Subject: Three-spindle gantry milling machine for fuselage frames

Hello,

We equip aerostructure plants, and need a three-spindle, five-axis gantry profiling mill for aluminium fuselage frames. The first goes to one customer's hall. After that we expect to take two a year.

Three like frames are cut at once, with three more set up on the same table. A frame measures 1,360 x 1,520 mm in plan and is 100 mm deep. Its flanges lean up to 25° from vertical, in any direction, and profiles must hold 0.2 mm. Longer parts will follow, so we want 15 m of working length. The customer's tool holders have 7:24 tapers, size 50, with pull studs. The usual cutter is a 40 mm end mill reaching 125 mm beyond the spindle face. Each spindle should give 30 kW and 6,500 rpm. Moves along and across the table should reach 9 m/min.

The site allows 27 m of length, 13 m of width and 7 m of height, moving parts included. The foundation takes 300 t. Every load must travel on a 13.6 m trailer, and the hall crane lifts 40 t. Supply is 400 V three-phase, for 180 kW of installed motors. Power, coolant and chilled water come from a floor duct 4.15 m left of the table's centre line and 12.3 m from its front end. Expect wet aluminium chips everywhere, on two shifts. The operator must be able to watch the cutters closely wherever they work. We fence the cell ourselves.

Our aim is 6.5 million euros per machine, installed. We assume the usual resources of a heavy machine-tool builder: fabrication, large and small machining, grinding, gear cutting, sheet metal, heat treatment and an erecting hall, with foundries, forges, moulders and drive suppliers to call on.

Please send us a concept with your figures.

Regards,
Projects, aerostructure equipment

**Design reasoning**

**Power and cutting load**

1. **Spindle power.** Feed motors take 64 kW and pumps and chip conveyor 4.1 kW. Of the 180 kW, that leaves 37 kW for each spindle. Such a motor gives 235 N m up to 1,500 rpm. On a 40 mm cutter that is 235 / 0.020 = 11.8 kN, the worst continuous cutting load.

**Fitting 15 m of work into 27 m of hall**

2. **The gantry moves, the table stands.** A moving table needs twice the working length, 30 m, and loses on that alone. The gantry feet are 4.5 m long and travel 17.06 m. With two 140 mm end blocks this gives a 21.84 m bed.

3. **Ribbed iron bed and table.** Solid 200 mm slabs would weigh 6.0 x 21.84 x 0.2 x 7.2 = 189 t, too much of the 300 t. Slabs and beds are therefore open-bottomed grey-iron castings with 36 mm decks. One pattern yields twelve bed sections a machine. Aluminium plates, 20 mm thick, carry the fixture holes and are skimmed in place as far as the spindles reach.

**Carrying three heads without sag**

4. **Oil pads under the feet.** The gantry weighs an estimated 75 t, or 92 kN on each of eight bronze pads when evenly shared. Over a 180 x 400 mm recess that is 13 bar, and the oil units give 40. Hooks prevent lifting.

5. **A welded box beam, bolted to two columns.** A cast beam would need a pattern over 10 m long for two castings a year. The S355 box is 1,450 x 2,240 mm, with a second moment of area of 1.5 x 10¹¹ mm⁴. Three heads of about 9 t (265 kN) at mid-span bend it 265,000 x 7,020³ / (48 x 206,000 x 1.5 x 10¹¹) = 0.06 mm; shear adds about 0.05 mm.

6. **Three separate saddles.** One common saddle saves two drives, but then three fixtures must be aligned to each other within a fraction of 0.2 mm. Separate saddles take up the differences across the table as offsets; along it, the fixtures must still be aligned. The 1,990 mm fan plates stand at 2,000 mm pitch, so 10 mm remains for this.

**Driving long axes without backlash**

7. **Racks along and across.** A 17 m ball screw would sag and whip, and three screws across would have to pass each other's nuts. Racks come in lengths, and one serves all three saddles. Their teeth face down on the long ways, clear of chips.

8. **One gearbox for five places.** For the price, both axes share one twin-pinion gearbox; only motor and spring count differ.
   - The input gear has two helical rims of opposite hand. Springs push it along its shaft, which presses the two pinions on opposite rack flanks.
   - Four springs compressed 20 mm at 28 N/mm give 2,240 N. Through the 24° helix and the gears this becomes 28 kN a pinion, so both flanks stay in touch up to 56 kN. The drive is rated at 50 kN.
   - Along the table, three cutters need 35 kN, and 0.5 m/s² on 75 t needs 38 kN. Two drives give 100 kN.
   - Across, a saddle has 27 kN and needs 11.8 kN for cutting. Its head presses the ways with about 88 kN of weight and 110 kN from the overhang, so friction takes 10 kN at 0.05. That leaves 5 kN for acceleration; the friction is to be tested.

9. **Ball screw and balance cylinder for height.** The parts that rise and fall weigh about 5.6 t, or 55 kN. The 80/36 cylinder lifts 4,009 mm² x 12.5 MPa = 50 kN. The screw drive is rated at 58 kN. That is only 5% above an estimated weight, so the head must be weighed to see whether the drive can hold it without oil pressure; it can't cut then. The motor's brake must then hold the whole weight: 55,000 x 0.010 / 2π = 88 N m at the screw, or 22 N m at the motor, ahead of its 4:1 gearbox. It is specified at 45 N m, twice that, and must be tested before anyone changes a cutter below. Its thrust bearing is rated at 117 kN dynamic.

**Leaning 25° in any direction**

10. **Two crossed tilts.** A head that turns about the vertical must swing far round for a small change of lean near upright. Here a cradle tilts sideways and the spindle housing tilts lengthwise, ±30° each, about axes that cross.
    - The cutter tip lies 425 mm below the crossing, so cutting asks 11.8 x 0.425 = 5.0 kN m. The worm drives are rated at 6 kN m. At 25° sideways, about 2 t centred 0.34 m above the axis add 2,000 x 9.81 x 0.34 x sin 25° = 2.8 kN m, so full spindle torque isn't available there. At 6,500 rpm, 37 kW asks only 1.2 kN m. At 25° lengthwise, the 230 kg spindle motor alone adds 230 x 9.81 x 0.685 x sin 25° = 0.65 kN m to the 5.0; the rest of the housing must be added up before full torque is promised there.
    - A bronze keeper holds the cradle's rim at about 875 mm radius, so the central trunnion doesn't take the tilting moment alone.

11. **A spindle cartridge with a separate motor.** A built-in motor would have to come out with the bearings. The cartridge leaves downwards on six screws. It has four 100 mm angular-contact bearings and a floating roller bearing. The balanced 105 mm coupling runs at 39.6 m/s at 7,200 rpm and is rated to 9,000.

**Seeing the cut and feeding the gantry**

12. **Cabin and cabinets ride along.** A fixed desk could be 17 m from the cut. Fixed cabinets would send the leads of 22 motors through the moving chain. With cabinets on the beam, the chain carries one supply cable, one hose bundle and one signal cable.

13. **Energy chain fixed at mid-travel, beside the duct.** It needs 17,060 / 2 + 300π = 9,472 mm; 78 links of 125 mm give 9,750. The lower run passes under the cabin, whose joists are notched to leave 28 mm above it.

**How the pieces are made**

- Beds, slabs, saddles, slides, gear cases: sand-cast grey iron with 1° draft, stress-relieved, joint faces ground. Spindle housings: cast, bored and ground.
- Columns and beam: flame-, plasma- and laser-cut plate, welded.
- Fan and cradle plates: flame-cut S355, ground flat, seats milled.
- Long ways: C45 bar, running faces induction-hardened, ground.
- Shafts and trunnions: turned 42CrMo4. Gears: hobbed. Worm sectors: bronze plate, hobbed.
- Spindle shaft: 16MnCr5, taper case-hardened; taper and seats ground in one holding, then balanced.
- Covers, cabinets, decks: laser-cut sheet, folded and welded.
- Bought: motors, bearings, racks and pinions, ball screws, couplings, scales, telescopic covers, chain, hydraulics, controls.

**Order of erection and service**

1. Screw the long ways to the side beds from below, then set and level these while their inner wedges are open; fit the racks.
2. Set the bed sections, lower the scales into the gaps, then lay slabs and plates. Add the front platform and the fixtures.
3. Set the columns on the ways and hook them.
4. Insert each column's gearbox 0.5 mm out of mesh, then jack it to the rack, which winds its springs, and tighten it.
5. Lay the chain; lift on and bolt the beam.
6. Hang the saddles, grinding each hook's shim to the measured play, and fit their gearboxes as in step 4.
7. Add covers, walkway and cabinets; lower in the slides; fit heads, cabin and cables.

For service, a ladder and walkway reach the cabinets, and belt guards and column covers unscrew. The walkway's handrails are 1,109 mm high, with knee rails and toe boards: ISO 14122-3 asks for 1,100 mm, and a rail of 1,000 mm would fall 100 mm short.

**Check against the brief**

- Three spindles, five axes each; six frames on the table: met.
- Working length 15 m: met, 17.06 m.
- Lean of 25°: the axes give 30°, but **missed in one place**. Around the outside of a frame, 25° takes 425 x sin 25° = 180 mm of travel beyond the cutter's tip. The saddle has 220 mm on the left edge, and the gantry 410 mm on the front edge of the first row. With the table's hole columns 130 mm further left and the first row one 260 mm hole pitch further forward, they would run out at about 12° and 20°. The supports are 90 mm high, so at 25° the whole cutting edge gets 7 mm below the frame's underside; on 70 mm supports it would stop up to 13 mm above it. One fault is still to be solved: with the spindle's top leaning 25° to the left, the hood of the housing's tilt drive hangs about 20 mm lower than the usual cutter's tip, half a metre to its left, and strikes the frame if that lies there. This drive must be turned further up about its trunnion, and its hood cut back, until both clear the frame's top and the edge clamps, which stand 30 mm higher; its motor then leans further forward, on the left-hand head towards the cabin, and the room for that has to be worked out.
- Frame depth of 100 mm: **missed with the usual cutter**, which has 55 mm free below its holder's collar. The full depth at 25° needs a cutter reaching about 190 mm beyond the spindle face, still to be proved.
- Profile within 0.2 mm: to be tested. The cradle has 0.2 mm total play in its keeper, and beam twist is unmeasured. That play alone can move the cutter's tip 0.2 x 425 / 875 = 0.1 mm. An error budget with the ways' play, twist and heat must be drawn up before release, and the keeper fitted closer if it runs over.
- 30 kW and 6,500 rpm: met by rating, 37 kW and 7,200 rpm. Bearing temperature is to be tested.
- Size 50 holders with pull studs: met for MAS P50T studs; the customer's form is to be confirmed.
- 9 m/min: met, 10.2 m/min on both axes.
- Hall: met, about 24.3 m long, 11.7 m wide and 6.1 m high over moving parts.
- Foundation 300 t: estimated 230 t. Adding up the pieces points nearer 255 t; to be weighed.
- Trailer and crane: met for length and lift. The beam is the longest load at 11.16 m, with about 3.9 m³ of steel, or 31 t, so it needs a trailer rated for that weight.
- 180 kW installed: met, 179 kW. Losses come on top when all motors run at full load.
- Wet chips: to be tested. The long ways have wipers but no covers, and chips must be swept along the table to the conveyor at its front end. Covers for the ways, and how to sweep round the fixtures, have to be worked out first.
- Two shifts: not shown; the lives of gears, bearings and ball screws are still to be calculated.
- Duct position: met, the leads come down 4.15 m left of the centre line and 12.33 m from the table's front end.
- View of the cut: met. The operator's stand on the left and the step deck on the right ride with the gantry, and one of them is within 4 m of each spindle. A glass screen must keep people on the step deck clear of chips and of the right-hand head, which can tilt out over its rear part; the deck's guard-rails must stop at this screen. Another must close the open back of the operator's stand and the end of the cabin's doorway beyond it, which the left-hand head can almost reach. How far forward the heads reach depends on the new place of the housing's tilt drive, so the places of both screens have to be worked out with it.
- Price: not costed; this must be done before an offer. The shared gearbox, repeated castings and welded beam serve it.

Other weak spots:
- Only the control keeps neighbouring heads apart. Independent limit switches and buffers between them must be added.
- The edge clamps press on the outside of each frame, so a profile all round it takes two clampings. The customer has yet to be asked whether that will do; if not, the clamps must move inside.
- Leaning 25° sideways, the cradle drive can hold only about 150 N m of spindle torque continuously; the imbalance must be measured.
- Above 56 kN a drive along the table, or 28 kN across, one pinion drives alone.
- The return gutters for the pad oil are still to be drawn. They stand with the beds while the 20 l tanks ride in the columns, so the oil's way back from one to the other has to be worked out.
- The walkway, 3.9 m above the floor, is still open over 0.5 m of its rear edge, left of the cabinets, and at the head of the ladder. The edge needs a guard-rail like the others, with knee rail and toe board, and the ladder a self-closing gate. The ladder's lowest rung is 820 mm above the floor, so it needs two more below, at its pitch of 280 mm, and longer stiles to carry them. The gaps between the handrails are 27 to 142 mm wide; ISO 14122-3 allows 75 to 120 mm, so the rails must be respaced.
- The front platform, up to 810 mm high, and the right step deck, at 735 mm, have no handrails yet; the operator's stand, at 720 mm, has one 1,109 mm high in front, with a toe board, and an open back. All of them need guard-rails 1,100 mm high with knee rails and toe boards; the stand and the step deck pass over the platform's sides at the front end of travel, so its rails must keep people out from under both, and their place there, clear of the tilted heads as well, has to be worked out. The model below has none of the changes asked for here, and nothing may be built from it until the guard-rails, the screens and the housing's tilt drive are settled and every change is drawn in.

design.py (build123d, millimetres) builds the pieces and their assembly, and ends with product, the parts list, where each made piece names the folder of its shop programs. Part 1 of 7:

FILE: design.py
"""Three-spindle, five-axis moving-gantry profiling mill for aircraft frames.

x runs across the table, y along it, z up. The machine's axes are X (gantry, along y), Y (saddles, along x),
Z (slides), A (cradles, about y) and B (spindle housings, about x). Pieces of the gantry are sized from the floor
under the line of the spindles, those of a head from the point where A and B cross.
"""
import functools
import math
from contextlib import contextmanager
from dataclasses import dataclass, replace

from build123d import *


RIGHT, LEFT, BACK, FRONT, UP, DOWN = (1, 0, 0), (-1, 0, 0), (0, 1, 0), (0, -1, 0), (0, 0, 1), (0, 0, -1)
SIDES = (-1, 1)
CUT = Mode.SUBTRACT

STEEL, S355, SHEET, C45, ALLOY, CASE_STEEL = "mild steel S235", "structural steel S355", "steel DC01", "steel C45", "alloy steel 42CrMo4", "case-hardening steel 16MnCr5"
IRON, BRONZE, ALUMINIUM, CAST_ALUMINIUM = "cast iron", "phosphor bronze", "aluminium 6061-T6", "aluminium A356"
BLUE, PALE_BLUE, TEAL, RED, GREY = "#6a8193 paint", "#9db3c4 paint", "#526c74 paint", "#a8432c paint", "#555a5a paint"
WHITE, CREAM, DECK, OLIVE, YELLOW, BLACK = "#e6e6e2 paint", "#cbc6b8 paint", "#8f867e paint", "#6f6d58 paint", "#d98f2b paint", "#1b1e1c paint"
BRIGHT, DARK_STEEL = "steel", "blackened steel"

# ISO metric screws: pitch, clearance hole, cap head, hexagon across flats and its height
PITCH = {4: 0.7, 5: 0.8, 6: 1, 8: 1.25, 10: 1.5, 12: 1.75, 16: 2, 20: 2.5, 24: 3}
CLEARANCE = {4: 4.5, 5: 5.5, 6: 6.6, 8: 9, 10: 11, 12: 13.5, 16: 17.5, 20: 22, 24: 26}
CAP_HEAD = {4: 7, 5: 8.5, 6: 10, 8: 13, 10: 16, 12: 18, 16: 24, 20: 30}
HEX_HEAD = {10: (16, 6.4), 12: (18, 7.5), 20: (30, 12.5), 24: (36, 15)}
CAP, HEX, SUNK = "ISO4762", "ISO4017", "ISO10642"
DRAFT = 1
EDGE_BREAK = 0.5  # on the cut edges of plates and bars; a sixth of the thickness on thin sheet
TIGHT, SLIP = 0.02, 0.2  # on the diameter of a press fit, and of a spigot in a milled seat
PLAY = 0.05  # a side, in the box ways


@dataclass(frozen=True)
class Screws:
    """A set of like screws: where their heads bear, the way the heads face, and the thickness that they clamp.
    Those of ways, racks and drives are of class 12.9; all on the gantry go in with thread locker."""
    kind: str
    d: int
    length: int
    grip: float
    way: tuple
    spots: list

    def at(self, place):
        turn = Location((0, 0, 0), place.orientation)
        return replace(self, way=point(turn, self.way), spots=[point(place, s) for s in self.spots])


def point(place, p):
    return tuple(round(v, 6) + 0.0 for v in (place * Pos(*p)).position)


def grid(xs, ys, zs):
    listed = [v if isinstance(v, (list, tuple, range)) else [v] for v in (xs, ys, zs)]
    return [(x, y, z) for x in listed[0] for y in listed[1] for z in listed[2]]


def row(count, pitch, middle=0):
    return [middle + (k - (count - 1) / 2) * pitch for k in range(count)]


def span(size, middle=0):
    return (middle - size / 2, middle + size / 2)


def mid(ends):
    return (ends[0] + ends[1]) / 2


def polar(radius, angle):
    return (radius * math.cos(math.radians(angle)), radius * math.sin(math.radians(angle)))


def bolt_circle(d, count, z, start=0):
    return [(*polar(d / 2, start + k * 360 / count), z) for k in range(count)]


def mirrored(half):
    """An outline from its right half."""
    return half + [(-u, *rest) for u, *rest in reversed(half)]


def against(way):
    return tuple(-v for v in way)


def facing(at, way, x_dir=None):
    """A place whose z points along way; on a wall its y points up."""
    x_dir = x_dir or (RIGHT if abs(way[2]) > 0.99 else Vector(UP).cross(Vector(way)))
    return Location(Plane(origin=at, x_dir=x_dir, z_dir=way))


# ---- Bed and table
TABLE_WIDTH, TABLE_TOP, TABLE_PLATE = 6000, 850, 20
SLAB_PITCH, SLAB_COUNT, SLAB_DEPTH = 1560, 14, 200
TABLE_LENGTH = SLAB_PITCH * SLAB_COUNT
BED_COUNT, BED_WIDTH, BED_PITCH, CAST_DECK, SEAM = 4, 1990, 1995, 36, 4
BED_LENGTH = TABLE_LENGTH / BED_COUNT
BED_ROWS = row(BED_COUNT, BED_LENGTH, TABLE_LENGTH / 2)
WEDGE_HEIGHT = 30
SLAB_TOP = TABLE_TOP - TABLE_PLATE
BED_TOP = SLAB_TOP - SLAB_DEPTH
BED_CELL = (650, 773)  # pitch of the ribs
BED_ANCHORS = grid(span(1760), span(3120), BED_TOP)
SLAB_ROWS = span(SLAB_PITCH / 2)
SLAB_SCREWS = Screws(CAP, 16, 240, SLAB_DEPTH, UP, grid(span(2 * BED_PITCH), 0, SLAB_TOP))
TABLE_SCREWS = Screws(SUNK, 12, 45, TABLE_PLATE, UP, grid(span(5780), 0, TABLE_TOP))

# ---- X ways, sized from the middle of the side bed
SIDE_BED_X, SIDE_BED_WIDTH, SIDE_BED_TOP, SIDE_FLANGE = 3250, 270, 405, (400, 70)
X_WAY, X_WAY_TOP = (-170, 135), 535
SIDE_ANCHORS = grid(span(344), row(7, 780), SIDE_FLANGE[1])  # a wedge under each wall
SEAT_BOSS = (56, 5)  # across and high: a ground seat under the deck for the head of each way screw
SEAT_Z = SIDE_BED_TOP - CAST_DECK - SEAT_BOSS[1]
X_WAY_SCREWS = Screws(CAP, 20, 75, SIDE_BED_TOP - SEAT_Z, DOWN, grid(0, row(4, 1560), SEAT_Z))
END_BLOCK, END_BLOCK_X = (140, 140, 100), -80
END_BLOCK_SCREWS = Screws(CAP, 20, 130, END_BLOCK[2], UP, grid(span(70), 0, X_WAY_TOP + END_BLOCK[2]))
END_BLOCK_Y = (BED_LENGTH - END_BLOCK[1]) / 2
X_SCALE_Z = 500
FLOOR_LANES = span(30, -SIDE_BED_X)  # two cables lie between the rows of wedges

# ---- Racks: module 6, teeth down
RACK_MODULE, RACK_WIDTH, RACK_BACK, BACKLASH = 6, 80, 84, 0.25
RACK_PITCH = math.pi * RACK_MODULE
RACK_TEETH = 102
RACK_LENGTH = RACK_TEETH * RACK_PITCH
RACK_SCREWS = Screws(CAP, 16, 90, RACK_WIDTH - 18, UP, grid(row(8, 250, RACK_LENGTH / 2), 56, RACK_WIDTH - 18))
X_RACK_COUNT, X_RACK_LINE = 11, 376
X_RACK_START = (TABLE_LENGTH - X_RACK_COUNT * RACK_LENGTH) / 2

# ---- Fixtures, on a grid of M12 holes
HEAD_PITCH = 2000
LANES = row(3, HEAD_PITCH, 10)
GRID_PITCH = 260
FIXTURE, FIXTURE_ROWS = (1560, 1880, 40), (1690, 6370)
FIXTURE_SCREWS = Screws(SUNK, 12, 55, FIXTURE[2], UP, grid(span(1400), span(6 * GRID_PITCH), FIXTURE[2]))
SUPPORT_HEIGHT, FRAME_DEPTH = 90, 100
FRAME_OUTLINE = [(-680, -820, 60), (230, -820, 700), (680, -330, 700), (680, 230, 700), (230, 700, 700), (-680, 700, 60)]
FRAME_EYE, FRAME_EYE_D = (170, -60), 740
SUPPORTS = [(x, y, FIXTURE[2]) for x, y in ((-420, -770), (250, -690), (620, -60), (250, 570), (-420, 650), (-630, -60))]
CLAMPS = [(-715, -700, 0), (-715, 560, 0), (0, -855, 90), (0, 735, -90), (715, -50, 180)]
STOP_ROW, STOP_ROW_X, STOP_ROWS = (520, 2420, 20), -440, (4160, 9360)
STRIP_X, STRIP_WIDTH, STRIP_HOLES = 820, 190, grid(0, row(6, 436), STOP_ROW[2])
ROW_SCREWS = Screws(SUNK, 12, 35, STOP_ROW[2], UP, grid(0, span(9 * GRID_PITCH), STOP_ROW[2]))
TALL_STOPS, SHORT_STOPS = grid(-90, row(8, 280), STOP_ROW[2]), grid(90, row(5, 420), STOP_ROW[2])
GRID_COLUMNS = [lane + x for lane in LANES for x in (-700, STOP_ROW_X, 700, STRIP_X)]
FENCE_X, FENCE_Y, FENCE_FOOT = (-2620, 770), 13650, 110
FENCE_SCREWS = Screws(CAP, 12, 160, FENCE_FOOT + 30, UP, grid([GRID_COLUMNS[k] for k in (1, 2, 4, 5, 6)], FENCE_Y, TABLE_TOP + FENCE_FOOT + 30))
MAT, MAT_AT = (1820, 620, 6), (100, 12650, TABLE_TOP)
STAND_AT, STAND_LEGS, STAND_HEIGHT = (1000, 280, TABLE_TOP), bolt_circle(310, 4, 0, 5), 390

# ---- Front platform and stairs
TREAD, SKIRT, PLATFORM_BACK, CONVEYOR_Y = 6, 4, -10, -230
STAIR_HALF, STAIR_RISE, STAIR_GOING, STAIR_COUNT, LANDING_FRONT = 740, 145, 250, 6, -510
LOWER_DECK, LOWER_FRONT, LOWER_SIDE = 535, -1800, 3385
UPPER_DECK, UPPER_FRONT, UPPER_SIDE = 810, -1030, 2910
UPPER_EDGE = [(STAIR_HALF, UPPER_FRONT), (UPPER_SIDE, UPPER_FRONT), (UPPER_SIDE, -390), (2995, -390), (2995, PLATFORM_BACK)]
HATCH, HATCH_X, UPPER_HATCH_Y, LOWER_HATCH_Y = (680, 660), 2530, -570, -1390
DESK_X, DESK_WIDTH, DESK_CABLE_Y = -945, 400, -1100
DESK_PROFILE = [(-1035, 1140), (-1245, 1140), (-1340, 1005), (-1340, 910), (-1190, 660), (-1190, LOWER_DECK)]

# ---- Twin-pinion feed gearbox of X and Y: z along its shafts from the mounting face, y up from the output shafts
SIDE_NAMES = {-1: "left", 1: "right"}
GEAR_MODULE, WHEEL_TEETH, LAY_TEETH, PINION_TEETH, GEAR_WIDTH = 5, 71, 19, 20, 50
INPUT_TEETH, LAY_WHEEL_TEETH, FIRST_CENTRES = 41, 65, 290  # the first stage is helical, and its two branches are of opposite hands
TRANSVERSE_MODULE = 2 * FIRST_CENTRES / (INPUT_TEETH + LAY_WHEEL_TEETH)
HELIX = math.degrees(math.acos(GEAR_MODULE / TRANSVERSE_MODULE))
PINION_R = RACK_MODULE * PINION_TEETH / 2
OUTPUT_X, LAY_X = 123, 184
LAY_Y = math.sqrt((GEAR_MODULE * (WHEEL_TEETH + LAY_TEETH) / 2) ** 2 - (LAY_X - OUTPUT_X) ** 2)
INPUT_Y = LAY_Y + math.sqrt(FIRST_CENTRES ** 2 - LAY_X ** 2)
MOTOR_Y, BELT_TAKE_UP = INPUT_Y + 572, 5
OUTPUTS, LAYS = [(s * OUTPUT_X, 0) for s in SIDES], [(s * LAY_X, LAY_Y) for s in SIDES]
GEAR_BEARING, GEAR_SHAFT, GEAR_SHOULDER, GEAR_KEY = (60, 110, 28), 60, 72, (18, 11, 45, 7)
OUTPUT_BEARING, OUTPUT_SHAFT, OUTPUT_SHOULDER, OUTPUT_SEAL = (75, 130, 31), 75, 90, (110, 8)  # behind the overhung pinion
OUTPUT_KEY, WHEEL_KEY = (18, 11, 50, 7), (20, 12, 50, 7.5)  # two in each hub
OUTPUT_SPACER, END_PLAY = (OUTPUT_SHAFT + SLIP, 82), 0.2  # the front bearing is clamped to its shoulder, not to the spacers
CASE_Z, CASE_FLOOR, BACK_SEAL = (40, 250), 210, (100, 10)
REAR_SEAT, OUTPUT_SEAT, FRONT_SEAT = CASE_Z[0] - GEAR_BEARING[2], CASE_Z[0] - OUTPUT_BEARING[2], CASE_FLOOR + GEAR_BEARING[2]
CASE_OUTLINE = mirrored([(215, -225), (330, -110), (406, 170), (406, 320), (110, 600)])
CASE_ROOM = mirrored([(202, -193), (301, -94), (374, 174), (374, 306), (97, 568)])
OUTPUT_WHEELS, FIRST_STAGE, PINION_Z = (45, 100), 155, (-130, -55)
END_FOR_END = Pos(0, 0, REAR_SEAT + FRONT_SEAT) * Rot(180, 0, 0)  # the right lay shaft, whose wheel lies at the back
INPUT_RIMS = [span(40, z + GEAR_WIDTH / 2) for z in (FIRST_STAGE, OUTPUT_WHEELS[0])]  # for the left and the right branch
INPUT_BORE, INPUT_WAIST, FEATHER_KEY, RING_BOSS = 72, 206, (20, 12, 140, 7.5), 84
INPUT_TAKE_UP, INPUT_BACK_OFF = 3, 1  # how far the input gear can slide with its springs, and against them
SPRING_SEAT_Z = INPUT_RIMS[0][1] + INPUT_BACK_OFF
INPUT_GEAR_Z, JOURNAL_Z = (CASE_Z[0] + INPUT_TAKE_UP, INPUT_RIMS[0][1]), (CASE_Z[0], SPRING_SEAT_Z)
INPUT_JOURNAL = INPUT_BORE - 0.04  # a ground sliding fit
PRELOAD_SPRING, PRELOAD_FITTED, PRELOAD_POCKETS = (25, 76), 56, bolt_circle(120, 4, INPUT_RIMS[0][1], 45)
OIL_FILM = 0.02  # between the flanks that the springs press together
MOUNT_PLATE = 40
CASE_SCREWS = Screws(SUNK, 12, 60, CASE_Z[0], DOWN, grid(span(300), -207, 0) + grid(span(776), 240, 0) + grid(span(120), 582, 0))
GEARBOX_SCREWS = Screws(CAP, 20, 75, CASE_Z[0], UP, grid(span(750), (-195, 560), CASE_Z[0]))
GEAR_CAP_SCREWS = Screws(SUNK, 8, 35, 20, UP, bolt_circle(134, 3, CASE_Z[1] + 20, 90))
SHAFT_END_SCREW = Screws(CAP, 16, 35, 8, UP, [(0, 0, FRONT_SEAT + 8)])
PINION_SCREW = Screws(SUNK, 12, 25, 8, DOWN, [(0, 0, PINION_Z[0] - 8)])
MOTOR_PLATE_Z, BELT_Z, GUARD_TOP = (250, 270), (286, 341), 358
PULLEY_KEY, FEED_KEY = (16, 10, 45, 6), (12, 8, 50, 5)
PULLEYS, BELT_BACK = (169, 125), 6  # 38 and 28 teeth of 14 mm
GUARD_Y = (INPUT_Y - 120, MOTOR_Y + 120)
MOTOR_PLATE_SCREWS = Screws(CAP, 12, 45, 20, UP, grid(span(150), span(90, INPUT_Y + 10), MOTOR_PLATE_Z[1]))
FEED_FLANGE = (180, 215)  # pilot and bolt circle, IEC 60072
FEED_MOTOR_SCREWS = Screws(CAP, 12, 40, 20, UP, bolt_circle(FEED_FLANGE[1], 4, 20, 45))
GUARD_SCREWS = Screws(CAP, 8, 100, GUARD_TOP - MOTOR_PLATE_Z[1], UP, grid(0, (640, 860), GUARD_TOP))

APRON_SCREWS = Screws(CAP, 8, 20, 3, UP, grid(span(680), 200, CASE_Z[1] + 3) + grid(span(360), -160, CASE_Z[1] + 3))

# ---- Columns
GANTRY_Y = 13300
FOOT_X, FOOT_Y, SOLE_Z = (3030, 3485), (-300, 4200), (565, 625)
WEB = MOUNT_PLATE
COLUMN_X, COLUMN_Y, COLUMN_Z, CAP_PLATE = (FOOT_X[1] + WEB, 3970), (1600, 3380), (100, 1500), 50
FOOT_FRONT = [(COLUMN_Y[0], 1230), (100, 775), (FOOT_Y[0], 735), (FOOT_Y[0], SOLE_Z[1])]
FOOT_REAR = [(FOOT_Y[1], SOLE_Z[1]), (FOOT_Y[1], 780), (COLUMN_Y[1], 1230)]
WEB_OUTLINE = [*FOOT_REAR, (COLUMN_Y[1], COLUMN_Z[1]), (COLUMN_Y[0], COLUMN_Z[1]), *FOOT_FRONT]
X_RANGE = (END_BLOCK[1] - GANTRY_Y - FOOT_Y[0], TABLE_LENGTH - END_BLOCK[1] - GANTRY_Y - FOOT_Y[1])
X_GEARBOX = (COLUMN_X[0], mid(COLUMN_Y), X_RACK_LINE - PINION_R)
WAY_X = (SIDE_BED_X + X_WAY[0], SIDE_BED_X + X_WAY[1])
PAD, PAD_ROWS = (280, 500, SOLE_Z[0] - X_WAY_TOP), row(4, 1260, mid(FOOT_Y))
PAD_SCREWS = Screws(CAP, 12, 40, 14, DOWN, grid(0, span(300), -14))
X_HOOK_ROWS = span(3700, mid(FOOT_Y))
X_HOOK_SCREWS = Screws(CAP, 16, 90, SOLE_Z[1] - SOLE_Z[0], UP, grid(0, span(90), SOLE_Z[1]))
X_HOOK_X, INNER_WEB_X = 3055, 3095
X_READER_Y, X_SWITCH_X = 1000, SIDE_BED_X + END_BLOCK_X - END_BLOCK[0] / 2 - 20  # the switches pass the end blocks' flanks before the sole meets them
OIL_UNIT, OIL_UNIT_AT, OIL_HOLE_AT, RIB_HOLE_Z = (340, 360, 250), (1860, 1210), (1780, 880), 720
OIL_UNIT_SCREWS = Screws(CAP, 10, 20, 6, UP, grid(span(280), span(OIL_UNIT[1] + 36), 6))
GUIDE_SCREWS = Screws(CAP, 16, 70, WEB, RIGHT, grid(COLUMN_X[0], span(200), 505))
COVER_SCREWS = Screws(CAP, 8, 20, 3, RIGHT, grid(COLUMN_X[1] + 3, span(COLUMN_Y[1] - COLUMN_Y[0] - WEB, mid(COLUMN_Y)), (700, 1400)))
BEAM_BOLTS = Screws(HEX, 24, 85, CAP_PLATE, DOWN, grid((2990, 4030), row(4, 420, 2655), COLUMN_Z[1]))
GUARD_PATH, GUARD_Z = [(COLUMN_X[0], FOOT_Y[0] + 10), (4400, 560), (4400, COLUMN_Y[0]), (COLUMN_X[1] - 30, COLUMN_Y[0])], (40, 545)
STRINGER = [(3150, 729), (3550, 729), (4135, 60), (3965, 60), (3420, 669), (3150, 669)]
SIDE_STEP_Y, SIDE_STEP_WIDTH, SIDE_TREADS = -1550, 480, [(3660, 500), (3850, 290), (4020, 95)]

# ---- Energy chain of X: it lies outside the left column, and its lower run passes under the cabin
CHAIN_X, CHAIN_R, CHAIN_PITCH, CHAIN_LINKS = -4150, 300, 125, 78
CHAIN, CHAIN_ROOM, CHAIN_STAY, CHAIN_FLANGE = (180, 94), (140, 62), (24, 8), (260, 8)
CHAIN_LEADS = {50: 35, 36: -45, 16: -15}  # the lane of each lead, by its diameter
CHAIN_ANCHOR = (10, CHAIN_PITCH, 50)
TROUGH, TROUGH_SHEET, TROUGH_COUNT = (CHAIN[0] + 2 * CHAIN_ANCHOR[0], 3000, 80), 3, 3
CHAIN_RUNS = span(2 * CHAIN_R, TROUGH_SHEET + CHAIN[1] / 2 + CHAIN_R)
TOW_ARM, TOW_ARM_WALL, MOVING_END = 120, 10, 4060
FIXED_END = MOVING_END + mid(X_RANGE)
CHAIN_LOOP = (CHAIN_LINKS * CHAIN_PITCH - math.pi * CHAIN_R + MOVING_END + FIXED_END) / 2
TOW_ARM_TOP = CHAIN_RUNS[1] - CHAIN[1] / 2
TOW_ARM_AT = facing((-COLUMN_X[0], MOVING_END + TOW_ARM / 2, TOW_ARM_TOP - TOW_ARM / 2), LEFT)
TOW_SCREWS = Screws(CAP, 10, 20, CHAIN_FLANGE[1], UP, grid(span(mid((CHAIN[0], CHAIN_FLANGE[0]))), span(60, MOVING_END + TOW_ARM / 2), TOW_ARM_TOP + CHAIN_FLANGE[1]))
ANCHOR_SCREWS = Screws(CAP, 8, 12, TROUGH_SHEET, RIGHT, grid(TROUGH[0] / 2 + TROUGH_SHEET, span(60), CHAIN_RUNS[0]))
ANCHOR_PLACES = [Pos(0, CHAIN_ANCHOR[1] / 2) * Rot(0, 0, 90 - 90 * s) for s in SIDES]  # from the front end of the trough
CHAIN_TUNNEL = (260, 125)  # width, and height above the floor, of the notch in the cabin's joists

# ---- Beam and crossrail
BEAM_Y, BEAM_Z, BEAM_HALF, BEAM_PLATE, BEAM_SOLE = (1930, 3380), (1550, 3790), (5330, 5000), 25, 40
BEAM_INSIDE = (BEAM_Y[0] + BEAM_PLATE, BEAM_Y[1] - BEAM_PLATE), (BEAM_Z[0] + BEAM_SOLE, BEAM_Z[1] - BEAM_PLATE)
BEAM_RIBS = grid(row(10, 1000), 0, 0)
BEAM_LEAN = math.degrees(math.atan((BEAM_HALF[0] - BEAM_HALF[1]) / (BEAM_INSIDE[1][1] - BEAM_INSIDE[1][0])))
GLAND_AT, PASSAGE_AT, RISER_AT = (3640, 440), (3150, 1100), (3300, 2950)  # the cables' way through column and beam
RAIL_FACE, RAIL_Z, RAIL_PLATE = 1580, (1720, 2850), 60
WAY_BAR, WAY_GROOVE, WAY_HEAD, LINER = (1860, 120, 130), 30, 60, 10  # length, width, height
WAY_BAR_SCREWS = Screws(CAP, 20, 130, WAY_BAR[2] - 30, UP, grid(row(3, 760), -15, WAY_BAR[2] - 30))
RAIL_HALF = 3 * WAY_BAR[0]
Y_WAYS = (1790, 2780)
HOOK, HOOK_SCREWS = (300, 80, 100), Screws(CAP, 20, 130, 100, UP, grid(span(200), 40, 100))
HOOK_SHIM = 3
HOOK_DOWEL, HOOK_DOWEL_AT, LEDGE = 25, (0, HOOK[1] / 2, 0), 40
RAIL_END_SCREWS = [Screws(CAP, 12, 25, 10, (s, 0, 0), grid(s * (RAIL_HALF + 10), RAIL_FACE + RAIL_PLATE / 2, row(3, 420, mid(RAIL_Z)))) for s in SIDES]
Y_GEARBOX_Z, Y_RACK_START, Y_RACK_COUNT = 2112, -4750, 4
HEADS = row(3, HEAD_PITCH, 1190)
HOSE_OUTLETS = grid([x + 150 for x in HEADS], 2300, BEAM_Z[1])
Y_RANGE, Z_RANGE, TILT_RANGE = (-2100, 300), (-150, 450), (-30, 30)
DOG, DOG_LEVELS = (100, 80, 80), (2340, 2440, 2540)
DOG_SCREWS = Screws(CAP, 16, 90, DOG[2] - 18, UP, grid(span(50), 0, DOG[2] - 18))
Y_SCALE_Z, SCALE_HEIGHT = 2650, 88

# ---- Saddle and Z slide
PIVOT_Z = 1500
HEAD_HALF, CAST_WALL = 550, 40
KEEPER_Y, CRADLE_Y, FAN_Y, SLIDE_Y, SADDLE_Y = (670, 700), (700.1, 749.9), (750, 830), (830, 1120), (1260, 1440)
SADDLE_Z, SLIDE_Z = (100, 2100), (-150, 1550)
SADDLE_WINDOWS = [(span(260), (380, 680)), (span(400), (1500, 1850))]
Y_HOOKS = [facing((x, SADDLE_Y[1], z - PIVOT_Z + s * WAY_BAR[1] / 2), BACK, (-s, 0, 0)) for s, z in zip(SIDES, Y_WAYS) for x in span(760)]
Z_WAY_X = 400
Z_WAYS = [facing((s * Z_WAY_X, SADDLE_Y[0], 1050), FRONT, (0, 0, -s)) for s in SIDES]
Z_HOOKS = [facing((s * (Z_WAY_X + WAY_BAR[1] / 2), SLIDE_Y[1], z), BACK, (0, 0, s)) for s in SIDES for z in (450, 1350)]
Y_DOGS = [facing((0, SADDLE_Y[1], z - PIVOT_Z), BACK) for z in DOG_LEVELS]
Y_READER, Y_SWITCHES = (100, SADDLE_Y[1], Y_SCALE_Z - PIVOT_Z), grid(span(240), SADDLE_Y[1], [z - PIVOT_Z for z in DOG_LEVELS])
Y_GEARBOX_X = (-1540, -1000, -1000)
LINK_COLUMNS, LINK_ROWS, LINK_BACK = (-460, -370), (450, 800, 1080), SADDLE_Y[1] + MOUNT_PLATE
LINK_SCREWS = Screws(CAP, 16, 70, MOUNT_PLATE, BACK, grid(LINK_COLUMNS, LINK_BACK, LINK_ROWS))
LINK_DOWEL, LINK_DOWELS = (25, 80), grid(mid(LINK_COLUMNS), LINK_BACK, LINK_ROWS[::2])
Z_SCREW_Y, Z_LEAD, BALANCE_X = mid((SLIDE_Y[1], SADDLE_Y[0])), 10, -205
Z_BRACKET_Z, NUT_BRACKET_Z = (SLIDE_Z[1] + Z_RANGE[1], 2110), (1270, 1360)
Z_BRACKET_SCREWS = Screws(CAP, 20, 180, 145, FRONT, grid((-290, -105, 105, 290), SADDLE_Y[0] - 145, 2035))
NUT_BRACKET_SCREWS = Screws(CAP, 20, 130, 100, BACK, grid((-275, -110, 110, 230), SLIDE_Y[1] + 100, mid(NUT_BRACKET_Z)))
BALL_NUT_SCREWS = Screws(CAP, 10, 45, 20, DOWN, [(*polar(54, a), -20) for a in (-30, 0, 30, 150, 180, 210)])  # DIN 69051
BALANCE_PORT = (-62, 0, 60)
BALANCE_SCREWS = Screws(CAP, 12, 45, 20, UP, grid(span(100), span(100), 20))
Z_STOP = facing((170, SADDLE_Y[0], NUT_BRACKET_Z[0] + Z_RANGE[0] - DOG[1] / 2), FRONT)
Z_READER, Z_SWITCHES = (300, SLIDE_Y[1], 800), grid(170, SLIDE_Y[1], (1220, 640))
THRUST_BEARING, THRUST_RING, THRUST_WASHER, SCREW_LOCK_NUT = (40, 90, 75), 25, 78, (62, 22)  # the ring lies between the two shaft washers
DUCT_PLATE_SCREWS = Screws(CAP, 16, 50, 20, FRONT, grid((380, 480), SADDLE_Y[0] - 20, 2040))

# ---- Worm drives of A and B: z along the trunnion from the face that carries the worm
WORM_MODULE, WORM_D, SECTOR_TEETH, SECTOR_GAPS, SECTOR_Z = 6, 60, 100, 20, (100, 150)
WORM_HELIX = math.degrees(math.asin(WORM_MODULE / WORM_D))
SECTOR_R = WORM_MODULE * SECTOR_TEETH / 2 / math.cos(math.radians(WORM_HELIX))
WORM_LEAD, WORM_THREAD = 2 * math.pi * SECTOR_R / SECTOR_TEETH, span(132)
WORM_NECK, WORM_RUN_OUT = 44, 14  # the thread runs out on cones of 45 degrees
WORM_BACKLASH = 0.03  # on worm and on sector; the pair is lapped in, and the box slid on its screws to set the mesh
WORM = facing((SECTOR_R + WORM_D / 2, 0, mid(SECTOR_Z)), FRONT)
WORM_BOX, WORM_BEARING, SPIGOT = ((-55, 75), (-mid(SECTOR_Z), 62), span(360)), (35, 80, 21), 15
WORM_SEAT = WORM_BOX[2][1] - SPIGOT - WORM_BEARING[2]
SPIGOT_SCREWS = Screws(CAP, 8, 30, 15, UP, bolt_circle(108, 4, 15, 45))
Z_LANTERN_SCREWS = replace(SPIGOT_SCREWS, spots=bolt_circle(108, 8, SPIGOT_SCREWS.grip, 22.5))
THRUST_Z = span(THRUST_BEARING[2], -SPIGOT - THRUST_RING / 2)  # from the top of the Z bracket
TILT_FLANGE, TILT_LANTERN, Z_LANTERN, DRIVE_END, DRIVE_KEY = (130, 165), 300, 190, 32, (10, 8, 45, 5)
TILT_MOTOR_SCREWS = Screws(HEX, 10, 30, 12, UP, bolt_circle(TILT_FLANGE[1], 4, 12, 45))
TRUNNION_BEARING, TRUNNION, TRUNNION_KEY, ENCODER_WIDTH = (100, 150, 32), 100, (28, 16, 110, 10), 30
SECTOR_SEAT, SECTOR_CIRCLE, HUB_FLANGE, HUB_KEY_Z = 135, 168, 25, mid((ENCODER_WIDTH, SECTOR_Z[1])) - 1
SECTOR_SCREWS = Screws(CAP, 12, 70, SECTOR_Z[1] - SECTOR_Z[0], UP, bolt_circle(SECTOR_CIRCLE, 8, SECTOR_Z[1], 22.5))
TRUNNION_SCREWS = Screws(SUNK, 12, 45, 20, UP, bolt_circle(160, 6, 20, 30))
SECTOR_DOWEL, SECTOR_DOWELS = (16, 80), bolt_circle(SECTOR_CIRCLE, 2, SECTOR_Z[1], 90)
ANGLE_READER = facing((-118, 0, 0), UP, LEFT)
HOUSING_HALF, ARM_X = 215, (240, 300)
A_LEAN, B_LEAN = 38, 28  # of the motors, from upright
A_DRIVE = facing((0, FAN_Y[1], 0), BACK, (polar(1, A_LEAN)[0], 0, polar(1, A_LEAN)[1]))
B_DRIVE = facing((-ARM_X[1], 0, 0), LEFT, (0, *polar(1, B_LEAN)))
B_IDLE = facing((ARM_X[1], 0, 0), RIGHT)
B_FLANGE, A_FLANGE = Pos(0, 0, HOUSING_HALF - ARM_X[1]), facing((0, 0, CRADLE_Y[0] - FAN_Y[1]), DOWN)
WORM_HOOD = [(415, -178), (415, 200), (110, 312), (-150, 110), (-150, -110), (130, -304), (238, -217)]
WORM_HOOD_SCREWS = Screws(CAP, 8, 20, 3, BACK, grid(60, WORM_BOX[1][1] + 3, row(3, 110)))

# ---- Fan plate, cradle and yoke
FAN_HALF, FAN_R, CRADLE_R, KEEPER_R, KEEPER_SCREW_R, GUIDE_FOOT = 995, 1215, 900, 850, 965, 150
CUP_RIB = 136  # its bore
FAN_SCREWS = Screws(CAP, 20, 90, 58, FRONT, grid(span(1050), FAN_Y[1] - 58, (-100, -30, 40, 780, 870)))
KEEPER_SCREWS = Screws(CAP, 16, 90, 63, FRONT, [(x, FAN_Y[0] - 63, z) for x, z in (polar(KEEPER_SCREW_R, a) for a in row(7, 24, 90))])
ARM_OUTLINE = [(CRADLE_Y[0], -120), (CRADLE_Y[0], 780), (270, 780, 20), (130, 645, 20), (-120, 645, 20), (-200, 520, 20), (-200, -60, 20), (-110, -150, 20), (340, -150, 20)]
ARM_SCREWS = Screws(CAP, 20, 60, 27.8, BACK, grid(0, CRADLE_Y[1] - 22, row(4, 260, 330)))
ARM_HOOD_DEPTH = 120
ARM_HOOD_SCREWS = Screws(CAP, 8, 140, ARM_HOOD_DEPTH, UP, [(x, y, ARM_HOOD_DEPTH) for x, y in ((-140, 100), (-100, 540), (260, -80), (260, 540))])
POST_AT, CRADLE_BOX_AT = (mid(ARM_X), 340, 780), (ARM_X[1], 510, 720)
BUTTON_AT = (-455, -212, 140)
BUTTON_SCREWS = Screws(CAP, 8, 25, 12, FRONT, grid(-mid(ARM_X), BUTTON_AT[1], span(100, BUTTON_AT[2])))
B_STOP, B_STOP_R, B_STOP_THREAD = (50, 40), 260, (24, 32)  # a post on the housing's left cheek, which swings in a recess of the arm
B_STOP_AT, B_STOP_END = (-HOUSING_HALF, 0, B_STOP_R), polar(B_STOP_R, 90 - TILT_RANGE[1] - 1)  # it meets the recess's end one degree past the travel
B_RECESS_R, B_RECESS_DEPTH = B_STOP[0] / 2 + 0.5, 18
B_RECESS_Z = (B_STOP_END[1] - B_RECESS_R, B_STOP_R + B_RECESS_R + 2)
PAN_SCREWS = Screws(CAP, 8, 20, 3, DOWN, grid(row(3, 400), mid(FAN_Y), SLIDE_Z[0] - 3))

# ---- Spindle housing and spindle
NOSE_Z, TOOL_TIP = -300, -425
HOUSING_ROWS = [(-220, 172, -200, 170, 75), (-110, 200, -215, 190, 75), (60, 205, -270, 195, 60), (310, 210, -380, 200, 45)]  # z, half width, front, back, chamfer
HOUSING_WALL, HOUSING_FLOOR, HOOD_TOP, HOOD_SEAM = 22, -175, 817, -90
HOUSING_Z = (HOUSING_ROWS[0][0], HOUSING_ROWS[-1][0])
SPINDLE_MOTOR_Z = (HOUSING_Z[1] + 30, 1030)
STOOL_SCREWS = Screws(CAP, 12, 55, 30, UP, grid(span(392), span(140), SPINDLE_MOTOR_Z[0]))
SPINDLE_MOTOR_SCREWS = Screws(CAP, 16, 50, 30, DOWN, bolt_circle(300, 4, HOUSING_Z[1], 45))
HOOD_SCREWS = [Screws(CAP, 8, 20, 3, (s, 0, 0), grid(s * HOUSING_ROWS[-1][1], (-280, 150), HOUSING_Z[1] + 15)) for s in SIDES]
NOZZLE_AT = (0, -165, HOUSING_Z[0])
DUCT_X, DUCT_Y, DUCT_SIZE = (-290, 500), -330, 140
SPINDLE_BEARING, REAR_BEARING, FRONT_BEARINGS, REAR_BEARING_Z = (100, 150, 24), (80, 125, 22), (-240, -216, -152, -128), 20
BEARING_STACK_TOP = FRONT_BEARINGS[-1] + SPINDLE_BEARING[2]
SLEEVE_Z, SLEEVE_D, RELEASE_Z = (-245, 47), 200, (62, 195)
SLEEVE_SCREWS = Screws(CAP, 12, 45, 25, DOWN, bolt_circle(245, 6, SLEEVE_Z[0]))
FRONT_CAP_SCREWS = Screws(SUNK, 8, 40, 23, DOWN, bolt_circle(176, 6, SLEEVE_Z[0] - 23, 30))
RELEASE_SCREWS = Screws(CAP, 8, 160, RELEASE_Z[1] - SLEEVE_Z[1], UP, bolt_circle(170, 4, RELEASE_Z[1], 45))
TAPER = (69.85, NOSE_Z, NOSE_Z + 101.8, 40.16)  # 7:24, size 50, ISO 297
DRIVE_KEY_SIZE, DRIVE_KEY_X = 25.4, 49.5
DRIVE_KEY_SCREWS = Screws(SUNK, 8, 40, 25, DOWN, grid(span(2 * DRIVE_KEY_X), 0, NOSE_Z - 12.5))
SPRING_Z, SPRING_PACKS, CROSS_PIN_Z, SPINDLE_TOP = (-125, 118), 23, 156, 250
SPINDLE_TAIL, COUPLING_HUB, COUPLING_JAWS = 60, (105, 50), (34, 51.5)  # the jaws' inner and outer radius
HUB_SEAT = (SPINDLE_TOP - COUPLING_HUB[1], SPINDLE_TOP)
STUD_HEAD, JAW_CHAMBER, RELEASE_STROKE = (-163, -153), (-192, -170), 7  # pull stud MAS P50T
KNOB_Z = span(10, STUD_HEAD[1] + RELEASE_STROKE + 4.5)  # the last half millimetre of the stroke knocks the tool out

# ---- Upper housing and cable carriers
PANEL_X, PANEL_Y, PANEL_Z, PANEL_PLATE = (-970, 640), 50, (1300, 1835), 12
SLIDE_COVER_SCREWS = Screws(CAP, 16, 50, 12, FRONT, grid(span(1050), SLIDE_Y[0] - 12, (1020, 1200, 1270)))
CASE_X, CASE_Y, CASE_TOP, WINDOW = (-450, 620), (PANEL_Y + 3, 700), 2560, ((-365, 575), (1875, 2350))
TANK_AT, TANK, TANK_HEIGHT = (-740, 260), 400, 372
SMALL_BOTTLE_AT = (-40, -TANK / 2, 210)
FITTINGS = {"Pressure switch": [(-325, 1725), (-175, 1725)], "Oil filter": [(-150, 1470), (40, 1450)],
            "Regulator": [(5, 1745), (210, 1740), (535, 1725), (365, 1540), (555, 1495)], "Stop cock": [(385, 1775), (190, 1530)]}
BOTTLES = {"Slim accumulator": (0, 220, CASE_TOP), "Balance accumulator": (90, 540, CASE_TOP)}
MANIFOLD_AT, SLIDE_BOX_AT = (200, 400, PANEL_Z[1]), (250, 620, PANEL_Z[1] - PANEL_PLATE)
PANEL_TUBES, PANEL_TUBE_Y = row(11, 36, 10), 240
CARRIER, CARRIER_X, CARRIER_Y, CARRIER_TOP, CARRIER_FEET = (148, 64), (655, 842), (190, 1222), 3975, (CASE_TOP + PANEL_PLATE, 1785)
CARRIER_DUCT, CARRIER_DUCT_Z = (360, 100), (2200, 3300)
BOX, SADDLE_BOX_AT = (204, 220, 260), (mid(CARRIER_X), SADDLE_Y[0], 3000)

# ---- Telescopic covers
COVER_BOXES, COVER_BOX, COVER_STEP, COVER_FRONT, COVER_Z = {-1: 5, 1: 6}, 690, 3.3, 1258, (1580, 2950)
COVER_ENDS = {-1: HEADS[0] + Y_GEARBOX_X[0] - 412, 1: HEADS[2] + HEAD_HALF + 8}  # where they meet the outer saddles
COVER_FLANGE_SCREWS = Screws(CAP, 12, 30, 5, BACK, grid(460, SADDLE_Y[1] + 5, (450, 1080)))

# ---- Walkway, rails and ladder
BEARER, BEARERS_X, DECK_Y, DECK_HALF, DECK_PLATE = 100, (0, *span(4400), *span(9400)), (1500, 3400), 5150, 12
DECK_Z = BEAM_Z[1] + BEARER + DECK_PLATE
RAIL_TUBE, RAIL_HEIGHT, KNEE_RAIL, RAIL_BEND, RAIL_Y = (38, 3), 1080, 570, 190, 1830
LONG_RAIL, SHORT_RAIL, RAIL_FOOT = 1450, 980, (58, 10)
TOE_HEIGHT, TOE_OFFSET = 100, RAIL_FOOT[0] / 2 + 5  # the toe boards stand just beside the rails' feet
LONG_RAILS, SHORT_RAILS = row(5, 1630, 50), (-4590, 4590)
LADDER_TOP, LADDER_LEAN, LADDER_WIDTH, LADDER_Z = (-DECK_HALF - 30, 2220, DECK_Z), 11, 450, (-3300, 1060)
STILE, STAY, RUNG_PITCH, CAGE_DEPTH, CAGE_HOOPS = (50, 10), 20, 280, 620, row(5, 560, -170)
LOWER_STAYS, UPPER_STAYS = [grid(LADDER_TOP[0] - (DECK_Z - z) * math.tan(math.radians(LADDER_LEAN)), span(LADDER_WIDTH + sum(STILE), LADDER_TOP[1]), z) for z in (BEAM_Z[0], DECK_Z - DECK_PLATE)]
STAY_SCREWS = [Screws(CAP, 10, length, STAY, DOWN, [(x + u, y, z - STAY) for x, y, z in stays for u in (330, 365)]) for length, stays in ((35, LOWER_STAYS), (30, UPPER_STAYS))]
RAIL_FOOT_SCREWS = Screws(CAP, 8, 20, RAIL_FOOT[1], UP, [(s * 20, s * 20, RAIL_FOOT[1]) for s in SIDES])

# ---- Cabinets and signboard
CABINET, CABINET_Y, CABINET_COUNT, CABINET_SHEET = (2410, 700, 1605), 2500, 4, 2.5
CABINET_X = row(CABINET_COUNT, CABINET[0], 205)
DOOR, DOORS = (735, 1510), row(3, 800)
CHASSIS_Y = CABINET[1] - 50
UNIT_PLACES = grid([x for door in DOORS for x in span(380, door)], CHASSIS_Y, (1250, 650))
BUS_AT, BUS_HOLE = (420, 1030), 140
BOARD, BOARD_AT = (160, 100, 1.6), facing((990, CHASSIS_Y, 830), FRONT)
BOARD_SCREWS = Screws(CAP, 4, 20, 12 + BOARD[2], UP, grid(span(BOARD[0] - 14), span(BOARD[1] - 14), BOARD[2]))
SIGN, SIGN_AT = (4300, 545), (110, 2700, DECK_Z + CABINET[2] + CABINET_SHEET)
AMPLIFIER, INVERTER, SWITCHGEAR = (160, 420, 300), (290, 600, 330), (220, 300, 180)
SUPPLY_UNITS = {"Main switch": [5], "Main contactor": [4, 6], "Control supply": [3], "Logic controller": [1], "Fuse block": [8], "Servo amplifier": [7, 9]}
HEAD_UNITS = {"Fuse block": [8], "Servo amplifier": [1, 3, 5, 7], "Spindle drive": [9]}
EARTH_BAR_AT, EARTH_STUD_AT = facing((0, CHASSIS_Y, 150), FRONT), (DOOR[0] / 2 - 60, 2, 150)
EARTH_BAR_SCREWS = Screws(CAP, 6, 16, 10, UP, grid(span(360), 0, 10))
DECK_BOX_X = -500  # each box lies beyond the reach of the next head's rolling conduits
DECK_BOXES = [(x + DECK_BOX_X, 1650, DECK_Z) for x in HEADS]
HORN_BOX_AT, HORN_AT = (-4850, 2610, DECK_Z), (-5030, 1930, DECK_Z)

# ---- Cabin and operator's stand
CABIN_X, CABIN_Y, CABIN_Z, CABIN_POST = (-5950, -3760), (-2600, -550), (306, 2700), 50  # the left head passes behind it
CABIN_SILL, TRANSOM, CHASSIS_BEAM = 1115, 2310, (120, 240, 8)
CHASSIS_Z, GUSSET_TOE = CABIN_Z[0] - TREAD - CHASSIS_BEAM[1] / 2, 470
POSTS_X = (CABIN_X[0] + CABIN_POST / 2, mid(CABIN_X), CABIN_X[1] - CABIN_POST / 2)
POSTS_Y = row(3, (CABIN_Y[1] - CABIN_Y[0] - CABIN_POST) / 2, mid(CABIN_Y))
BAYS = {"front": POSTS_X[1] - POSTS_X[0] - CABIN_POST, "side": POSTS_Y[1] - POSTS_Y[0] - CABIN_POST}
CABIN_RAILS = (CABIN_Z[0] + CABIN_POST / 2, CABIN_SILL, CABIN_Z[1] - CABIN_POST / 2)
STAND_X, STAND_Y, STAND_Z = (CABIN_X[1], -3040), (-2080, -1000), 720
SCREEN_PATH, SCREEN_Y = [(-3390, STAND_Z + RAIL_FOOT[1]), (-3390, 2250), (-3510, 2680), (CABIN_X[1], 2680)], (-1930, -1100)
SCREEN_FEET = [Pos(SCREEN_PATH[0][0], y, STAND_Z) for y in SCREEN_Y]
STAND_RAIL, STAND_RAIL_AT = STAND_X[1] - STAND_X[0] - 60, Pos(mid(STAND_X), STAND_Y[0] + 30, STAND_Z)
DECK_RAILS = ([("Long", LONG_RAIL, Pos(x, RAIL_Y, DECK_Z)) for x in LONG_RAILS] + [("Short", SHORT_RAIL, Pos(x, RAIL_Y, DECK_Z)) for x in SHORT_RAILS]
              + [("Stand", STAND_RAIL, Pos(s * (DECK_HALF - 40), y, DECK_Z) * Rot(0, 0, 90)) for s, y in ((-1, 2950), (1, 2950), (1, 2220))])
FLOODLIGHT_AT, CONSOLE_AT, CONSOLE_STOP = (CABIN_X[1] - 90, CABIN_Y[0] + 250, CABIN_Z[1] + 3), (-4560, -1900, CABIN_Z[0]), (400, 0, 1300)
GLASS, GASKET_BED, GASKET_LAP = 6, 3, 8


# ---------------------------------------------------------------- Features

PIECES, MAKERS = {}, {}


def made(name, material, finish, **words):
    def enter(make):
        PIECES[name], MAKERS[name] = {"folder": make.__name__[5:], "material": material, "finish": finish, **words}, make
        return make
    return enter


def bought(name, what, kg, finish=BRIGHT, material="steel", **words):
    def enter(make):
        PIECES[name], MAKERS[name] = {"bought": what, "grams": round(kg * 1000), "finish": finish, "material": material, **words}, make
        return make
    return enter


def thread(d, start, end, male=True, pitch=None):
    return {"male": male, "d": d, "pitch": pitch or PITCH[d], "from": [0, 0, start], "to": [0, 0, end]}


STUD = [thread(12, 0, -15)]
POST_THREAD = [thread(16, -3, -19)]


def threads_for(screws):
    sunk = lambda spot, depth: list(Vector(spot) - Vector(screws.way) * depth)
    return [{"male": False, "d": screws.d, "pitch": PITCH[screws.d], "from": sunk(s, screws.grip), "to": sunk(s, screws.length + 1)} for s in screws.spots]


def threads_at(spots, d, depth):
    return threads_for(Screws(CAP, d, depth - 1, 0, UP, spots))


def block(x, y, z, mode=Mode.ADD):
    with Locations((mid(x), mid(y), mid(z))):
        Box(abs(x[1] - x[0]), abs(y[1] - y[0]), abs(z[1] - z[0]), mode=mode)


def rod(at, way, d, length, mode=Mode.ADD):
    with Locations(facing(at, way)):
        Cylinder(d / 2, length, align=(Align.CENTER, Align.CENTER, Align.MIN), mode=mode)


def outline(corners, radius=0):
    """A sketch through corners (u, v), or (u, v, own radius)."""
    points, stations = [Vector(*c[:2]) for c in corners], []
    for k, (corner, p) in enumerate(zip(corners, points)):
        r = corner[2] if len(corner) > 2 else radius
        a, b = (points[k - 1] - p).normalized(), (points[(k + 1) % len(points)] - p).normalized()
        half = math.radians(a.get_angle(b)) / 2
        stations.append((p + a * r / math.tan(half), p + (a + b).normalized() * (r / math.sin(half) - r), p + b * r / math.tan(half)) if r else (p,))
    edges = []
    for here, following in zip(stations, stations[1:] + stations[:1]):
        edges += [Edge.make_three_point_arc(*here)] if len(here) > 1 else []
        edges += [Edge.make_line(here[-1], following[0])] if (here[-1] - following[0]).length > 1e-6 else []
    face = Face(Wire(edges))
    return face if face.normal_at().Z > 0 else outline(corners[::-1], radius)


def oblong(u, v, radius=0):
    return outline([(u[0], v[0]), (u[1], v[0]), (u[1], v[1]), (u[0], v[1])], radius)

def octagon(width, length, corner):
    return outline(mirrored([(width / 2 - corner, -length / 2), (width / 2, corner - length / 2), (width / 2, length / 2 - corner), (width / 2 - corner, length / 2)]))


def prism(axis, sketch, ends, mode=Mode.ADD, draft=0):
    """Extrudes a sketch from one end to the other: (y, z) along "x", (x, z) along "y", (x, y) along "z"."""
    plane = {"x": Plane.YZ.offset(ends[0]), "y": Plane.XZ.offset(-ends[0]), "z": Plane.XY.offset(ends[0])}[axis]
    amount = (ends[1] - ends[0]) * (-1 if axis == "y" else 1)
    face = plane * sketch.faces()[0]
    return extrude(face if amount > 0 else -face, abs(amount), taper=draft, mode=mode)


def cast_pockets(axis, sketch, mouth, floor, spots=((0, 0, 0),), blend=chamfer, size=10):
    """Drafted pockets with a splay or fillet round their floors."""
    with BuildPart(mode=Mode.PRIVATE) as room:
        prism(axis, sketch, (mouth, floor), draft=DRAFT)
        blend(room.faces().sort_by(getattr(Axis, axis.upper()))[-1 if floor > mouth else 0].edges(), size)
    with Locations(*spots):
        add(room.part, mode=CUT)


def folded(axis, path, thickness, ends, radius=None):
    """Sheet bent along a path, with the metal to the left of it."""
    radius = radius or 1.5 * thickness
    points = [Vector(*p) for p in path]
    normals = [Vector(UP).cross(b - a).normalized() for a, b in zip(points, points[1:])]
    near, far = [], []
    for p, a, b in zip(points, normals[:1] + normals, normals + normals[-1:]):
        turn, q = a.cross(b).Z, p + (a + b) * thickness / (1 + a.dot(b))
        radii = (0, 0) if abs(turn) < 1e-9 else (radius + thickness, radius) if turn > 0 else (radius, radius + thickness)
        near.append((p.X, p.Y, radii[0]))
        far.append((q.X, q.Y, radii[1]))
    prism(axis, outline(near + far[::-1]), ends)


def box_tube(width, height, wall, length):
    """Hollow section along z from 0."""
    block(span(width), span(height), (0, length))
    block(span(width - 2 * wall), span(height - 2 * wall), (0, length), CUT)


def round_tube(d, wall, length):
    rod((0, 0, 0), UP, d, length)
    rod((0, 0, 0), UP, d - 2 * wall, length, CUT)


def bent_tube(path, d, wall, radius):
    with BuildLine(mode=Mode.PRIVATE) as line:
        FilletPolyline(*path, radius=radius)
    with BuildSketch(Plane(path[0], z_dir=Vector(path[1]) - Vector(path[0])), mode=Mode.PRIVATE) as section:
        Circle(d / 2)
        Circle(d / 2 - wall, mode=CUT)
    sweep(section.sketch, line.wire())


def stepped(steps, lead, inward):
    """Corners (radius, z) of steps (d, from, to), or (d, from, to, d at its end), with a chamfer on each open edge."""
    corners = []
    for k, (d, start, end, *cone) in enumerate(steps):
        last = cone[0] if cone else d
        before = k == 0 or inward > 0 and d - steps[k - 1][3 if len(steps[k - 1]) > 3 else 0] > 2 * lead
        after = k == len(steps) - 1 or inward > 0 and last - steps[k + 1][0] > 2 * lead
        corners += [(d / 2 - inward * lead, start), (d / 2, start + lead)] if before and lead and not cone else [(d / 2, start)]
        corners += [(last / 2, end - lead), (last / 2 - inward * lead, end)] if after and lead and not cone else [(last / 2, end)]
    return list(dict.fromkeys(corners))


def turned(outside, inside=(), lead=0.8):
    """A body of revolution about z."""
    bore_line = stepped(inside, lead, -1) if inside else [(0, outside[0][1]), (0, outside[-1][2])]
    revolve(Plane.XZ * outline(stepped(outside, lead, 1) + bore_line[::-1]), Axis.Z)


def ring(bore_d, d, start, end, lead=0.8):
    turned([(d, start, end)], [(bore_d, start, end)], lead)


def holes(spots, way, d, depth, tapped=False, blind=False, reamed=False, countersink=0, counterbore=None):
    """Holes that enter at spots and run along way; a blind one ends in the drill's point."""
    core, floor = (d - PITCH[d], depth + 3 * PITCH[d]) if tapped and blind else (d, depth)
    mouth = [(countersink / 2, 0), (d / 2, (countersink - d) / 2)] if countersink else [(d / 2, 0)]
    if counterbore:
        mouth = [(counterbore[0] / 2, 0), (counterbore[0] / 2, counterbore[1]), (d / 2, counterbore[1])]
    tip = core / 2 / math.tan(math.radians(59)) if blind else 0
    section = outline(list(dict.fromkeys([(0, 0), *mouth, (d / 2, depth), (core / 2, depth), (core / 2, floor), (0, floor + tip)])))
    with Locations(*[facing(s, way) for s in spots]):
        add(Solid.revolve(Plane.XZ * section, 360, Axis.Z), mode=CUT)


def tooling_holes(spots, way, depth):
    """Steel that is too wide for the vise is screwed to the table through these."""
    holes(spots, way, CLEARANCE[6], depth)


def clear(screws, sunk=0):
    """Clearance holes for screws; sunk is the depth of a counterbore."""
    spots = [tuple(Vector(s) + Vector(screws.way) * sunk) for s in screws.spots]
    holes(spots, against(screws.way), CLEARANCE[screws.d], screws.grip + sunk, countersink=2.24 * screws.d * (screws.kind == SUNK),
          counterbore=(CAP_HEAD[screws.d] + 2, sunk) if sunk else None)


def tap(screws, through=0):
    """Tapped holes for screws: blind, or through a wall of that thickness."""
    spots = [tuple(Vector(s) - Vector(screws.way) * screws.grip) for s in screws.spots]
    holes(spots, against(screws.way), screws.d, through or screws.length - screws.grip + 2 * PITCH[screws.d], tapped=True, blind=not through)


def bores(spots, way, d, depth):
    """Flat-bottomed seats."""
    for spot in spots:
        rod(spot, way, d, depth, CUT)


def pocket(at, way, size, depth, radius=0):
    """A pocket, slot or rebate in the face that looks along way, centred on at."""
    extrude(facing(at, way) * oblong(span(size[0]), span(size[1]), radius), -depth, mode=CUT)


def recess(d, ends):
    """A chamber in a bore along z."""
    rod((0, 0, ends[0]), UP, d, ends[1] - ends[0], CUT)


def keyseat(d, key, middle, side=1, longer=0):
    """DIN 6885 seat on the +x or -x side of a shaft; key is width, height, length and depth in the shaft."""
    pocket((side * (d / 2 + 1), 0, middle), (side, 0, 0), (key[0], key[2] + longer), key[3] + 1, key[0] / 2)


def keyway(d, key, ends, paired=False):
    floor = d / 2 + key[1] - key[3] + 0.4
    block((-floor * paired, floor), span(key[0]), ends, CUT)


def parallel_key(d, key, middle=0, rounded=True):
    prism("x", oblong(span(key[0]), span(key[2], middle), rounded * key[0] / 2), (d / 2 - key[3], d / 2 - key[3] + key[1]))
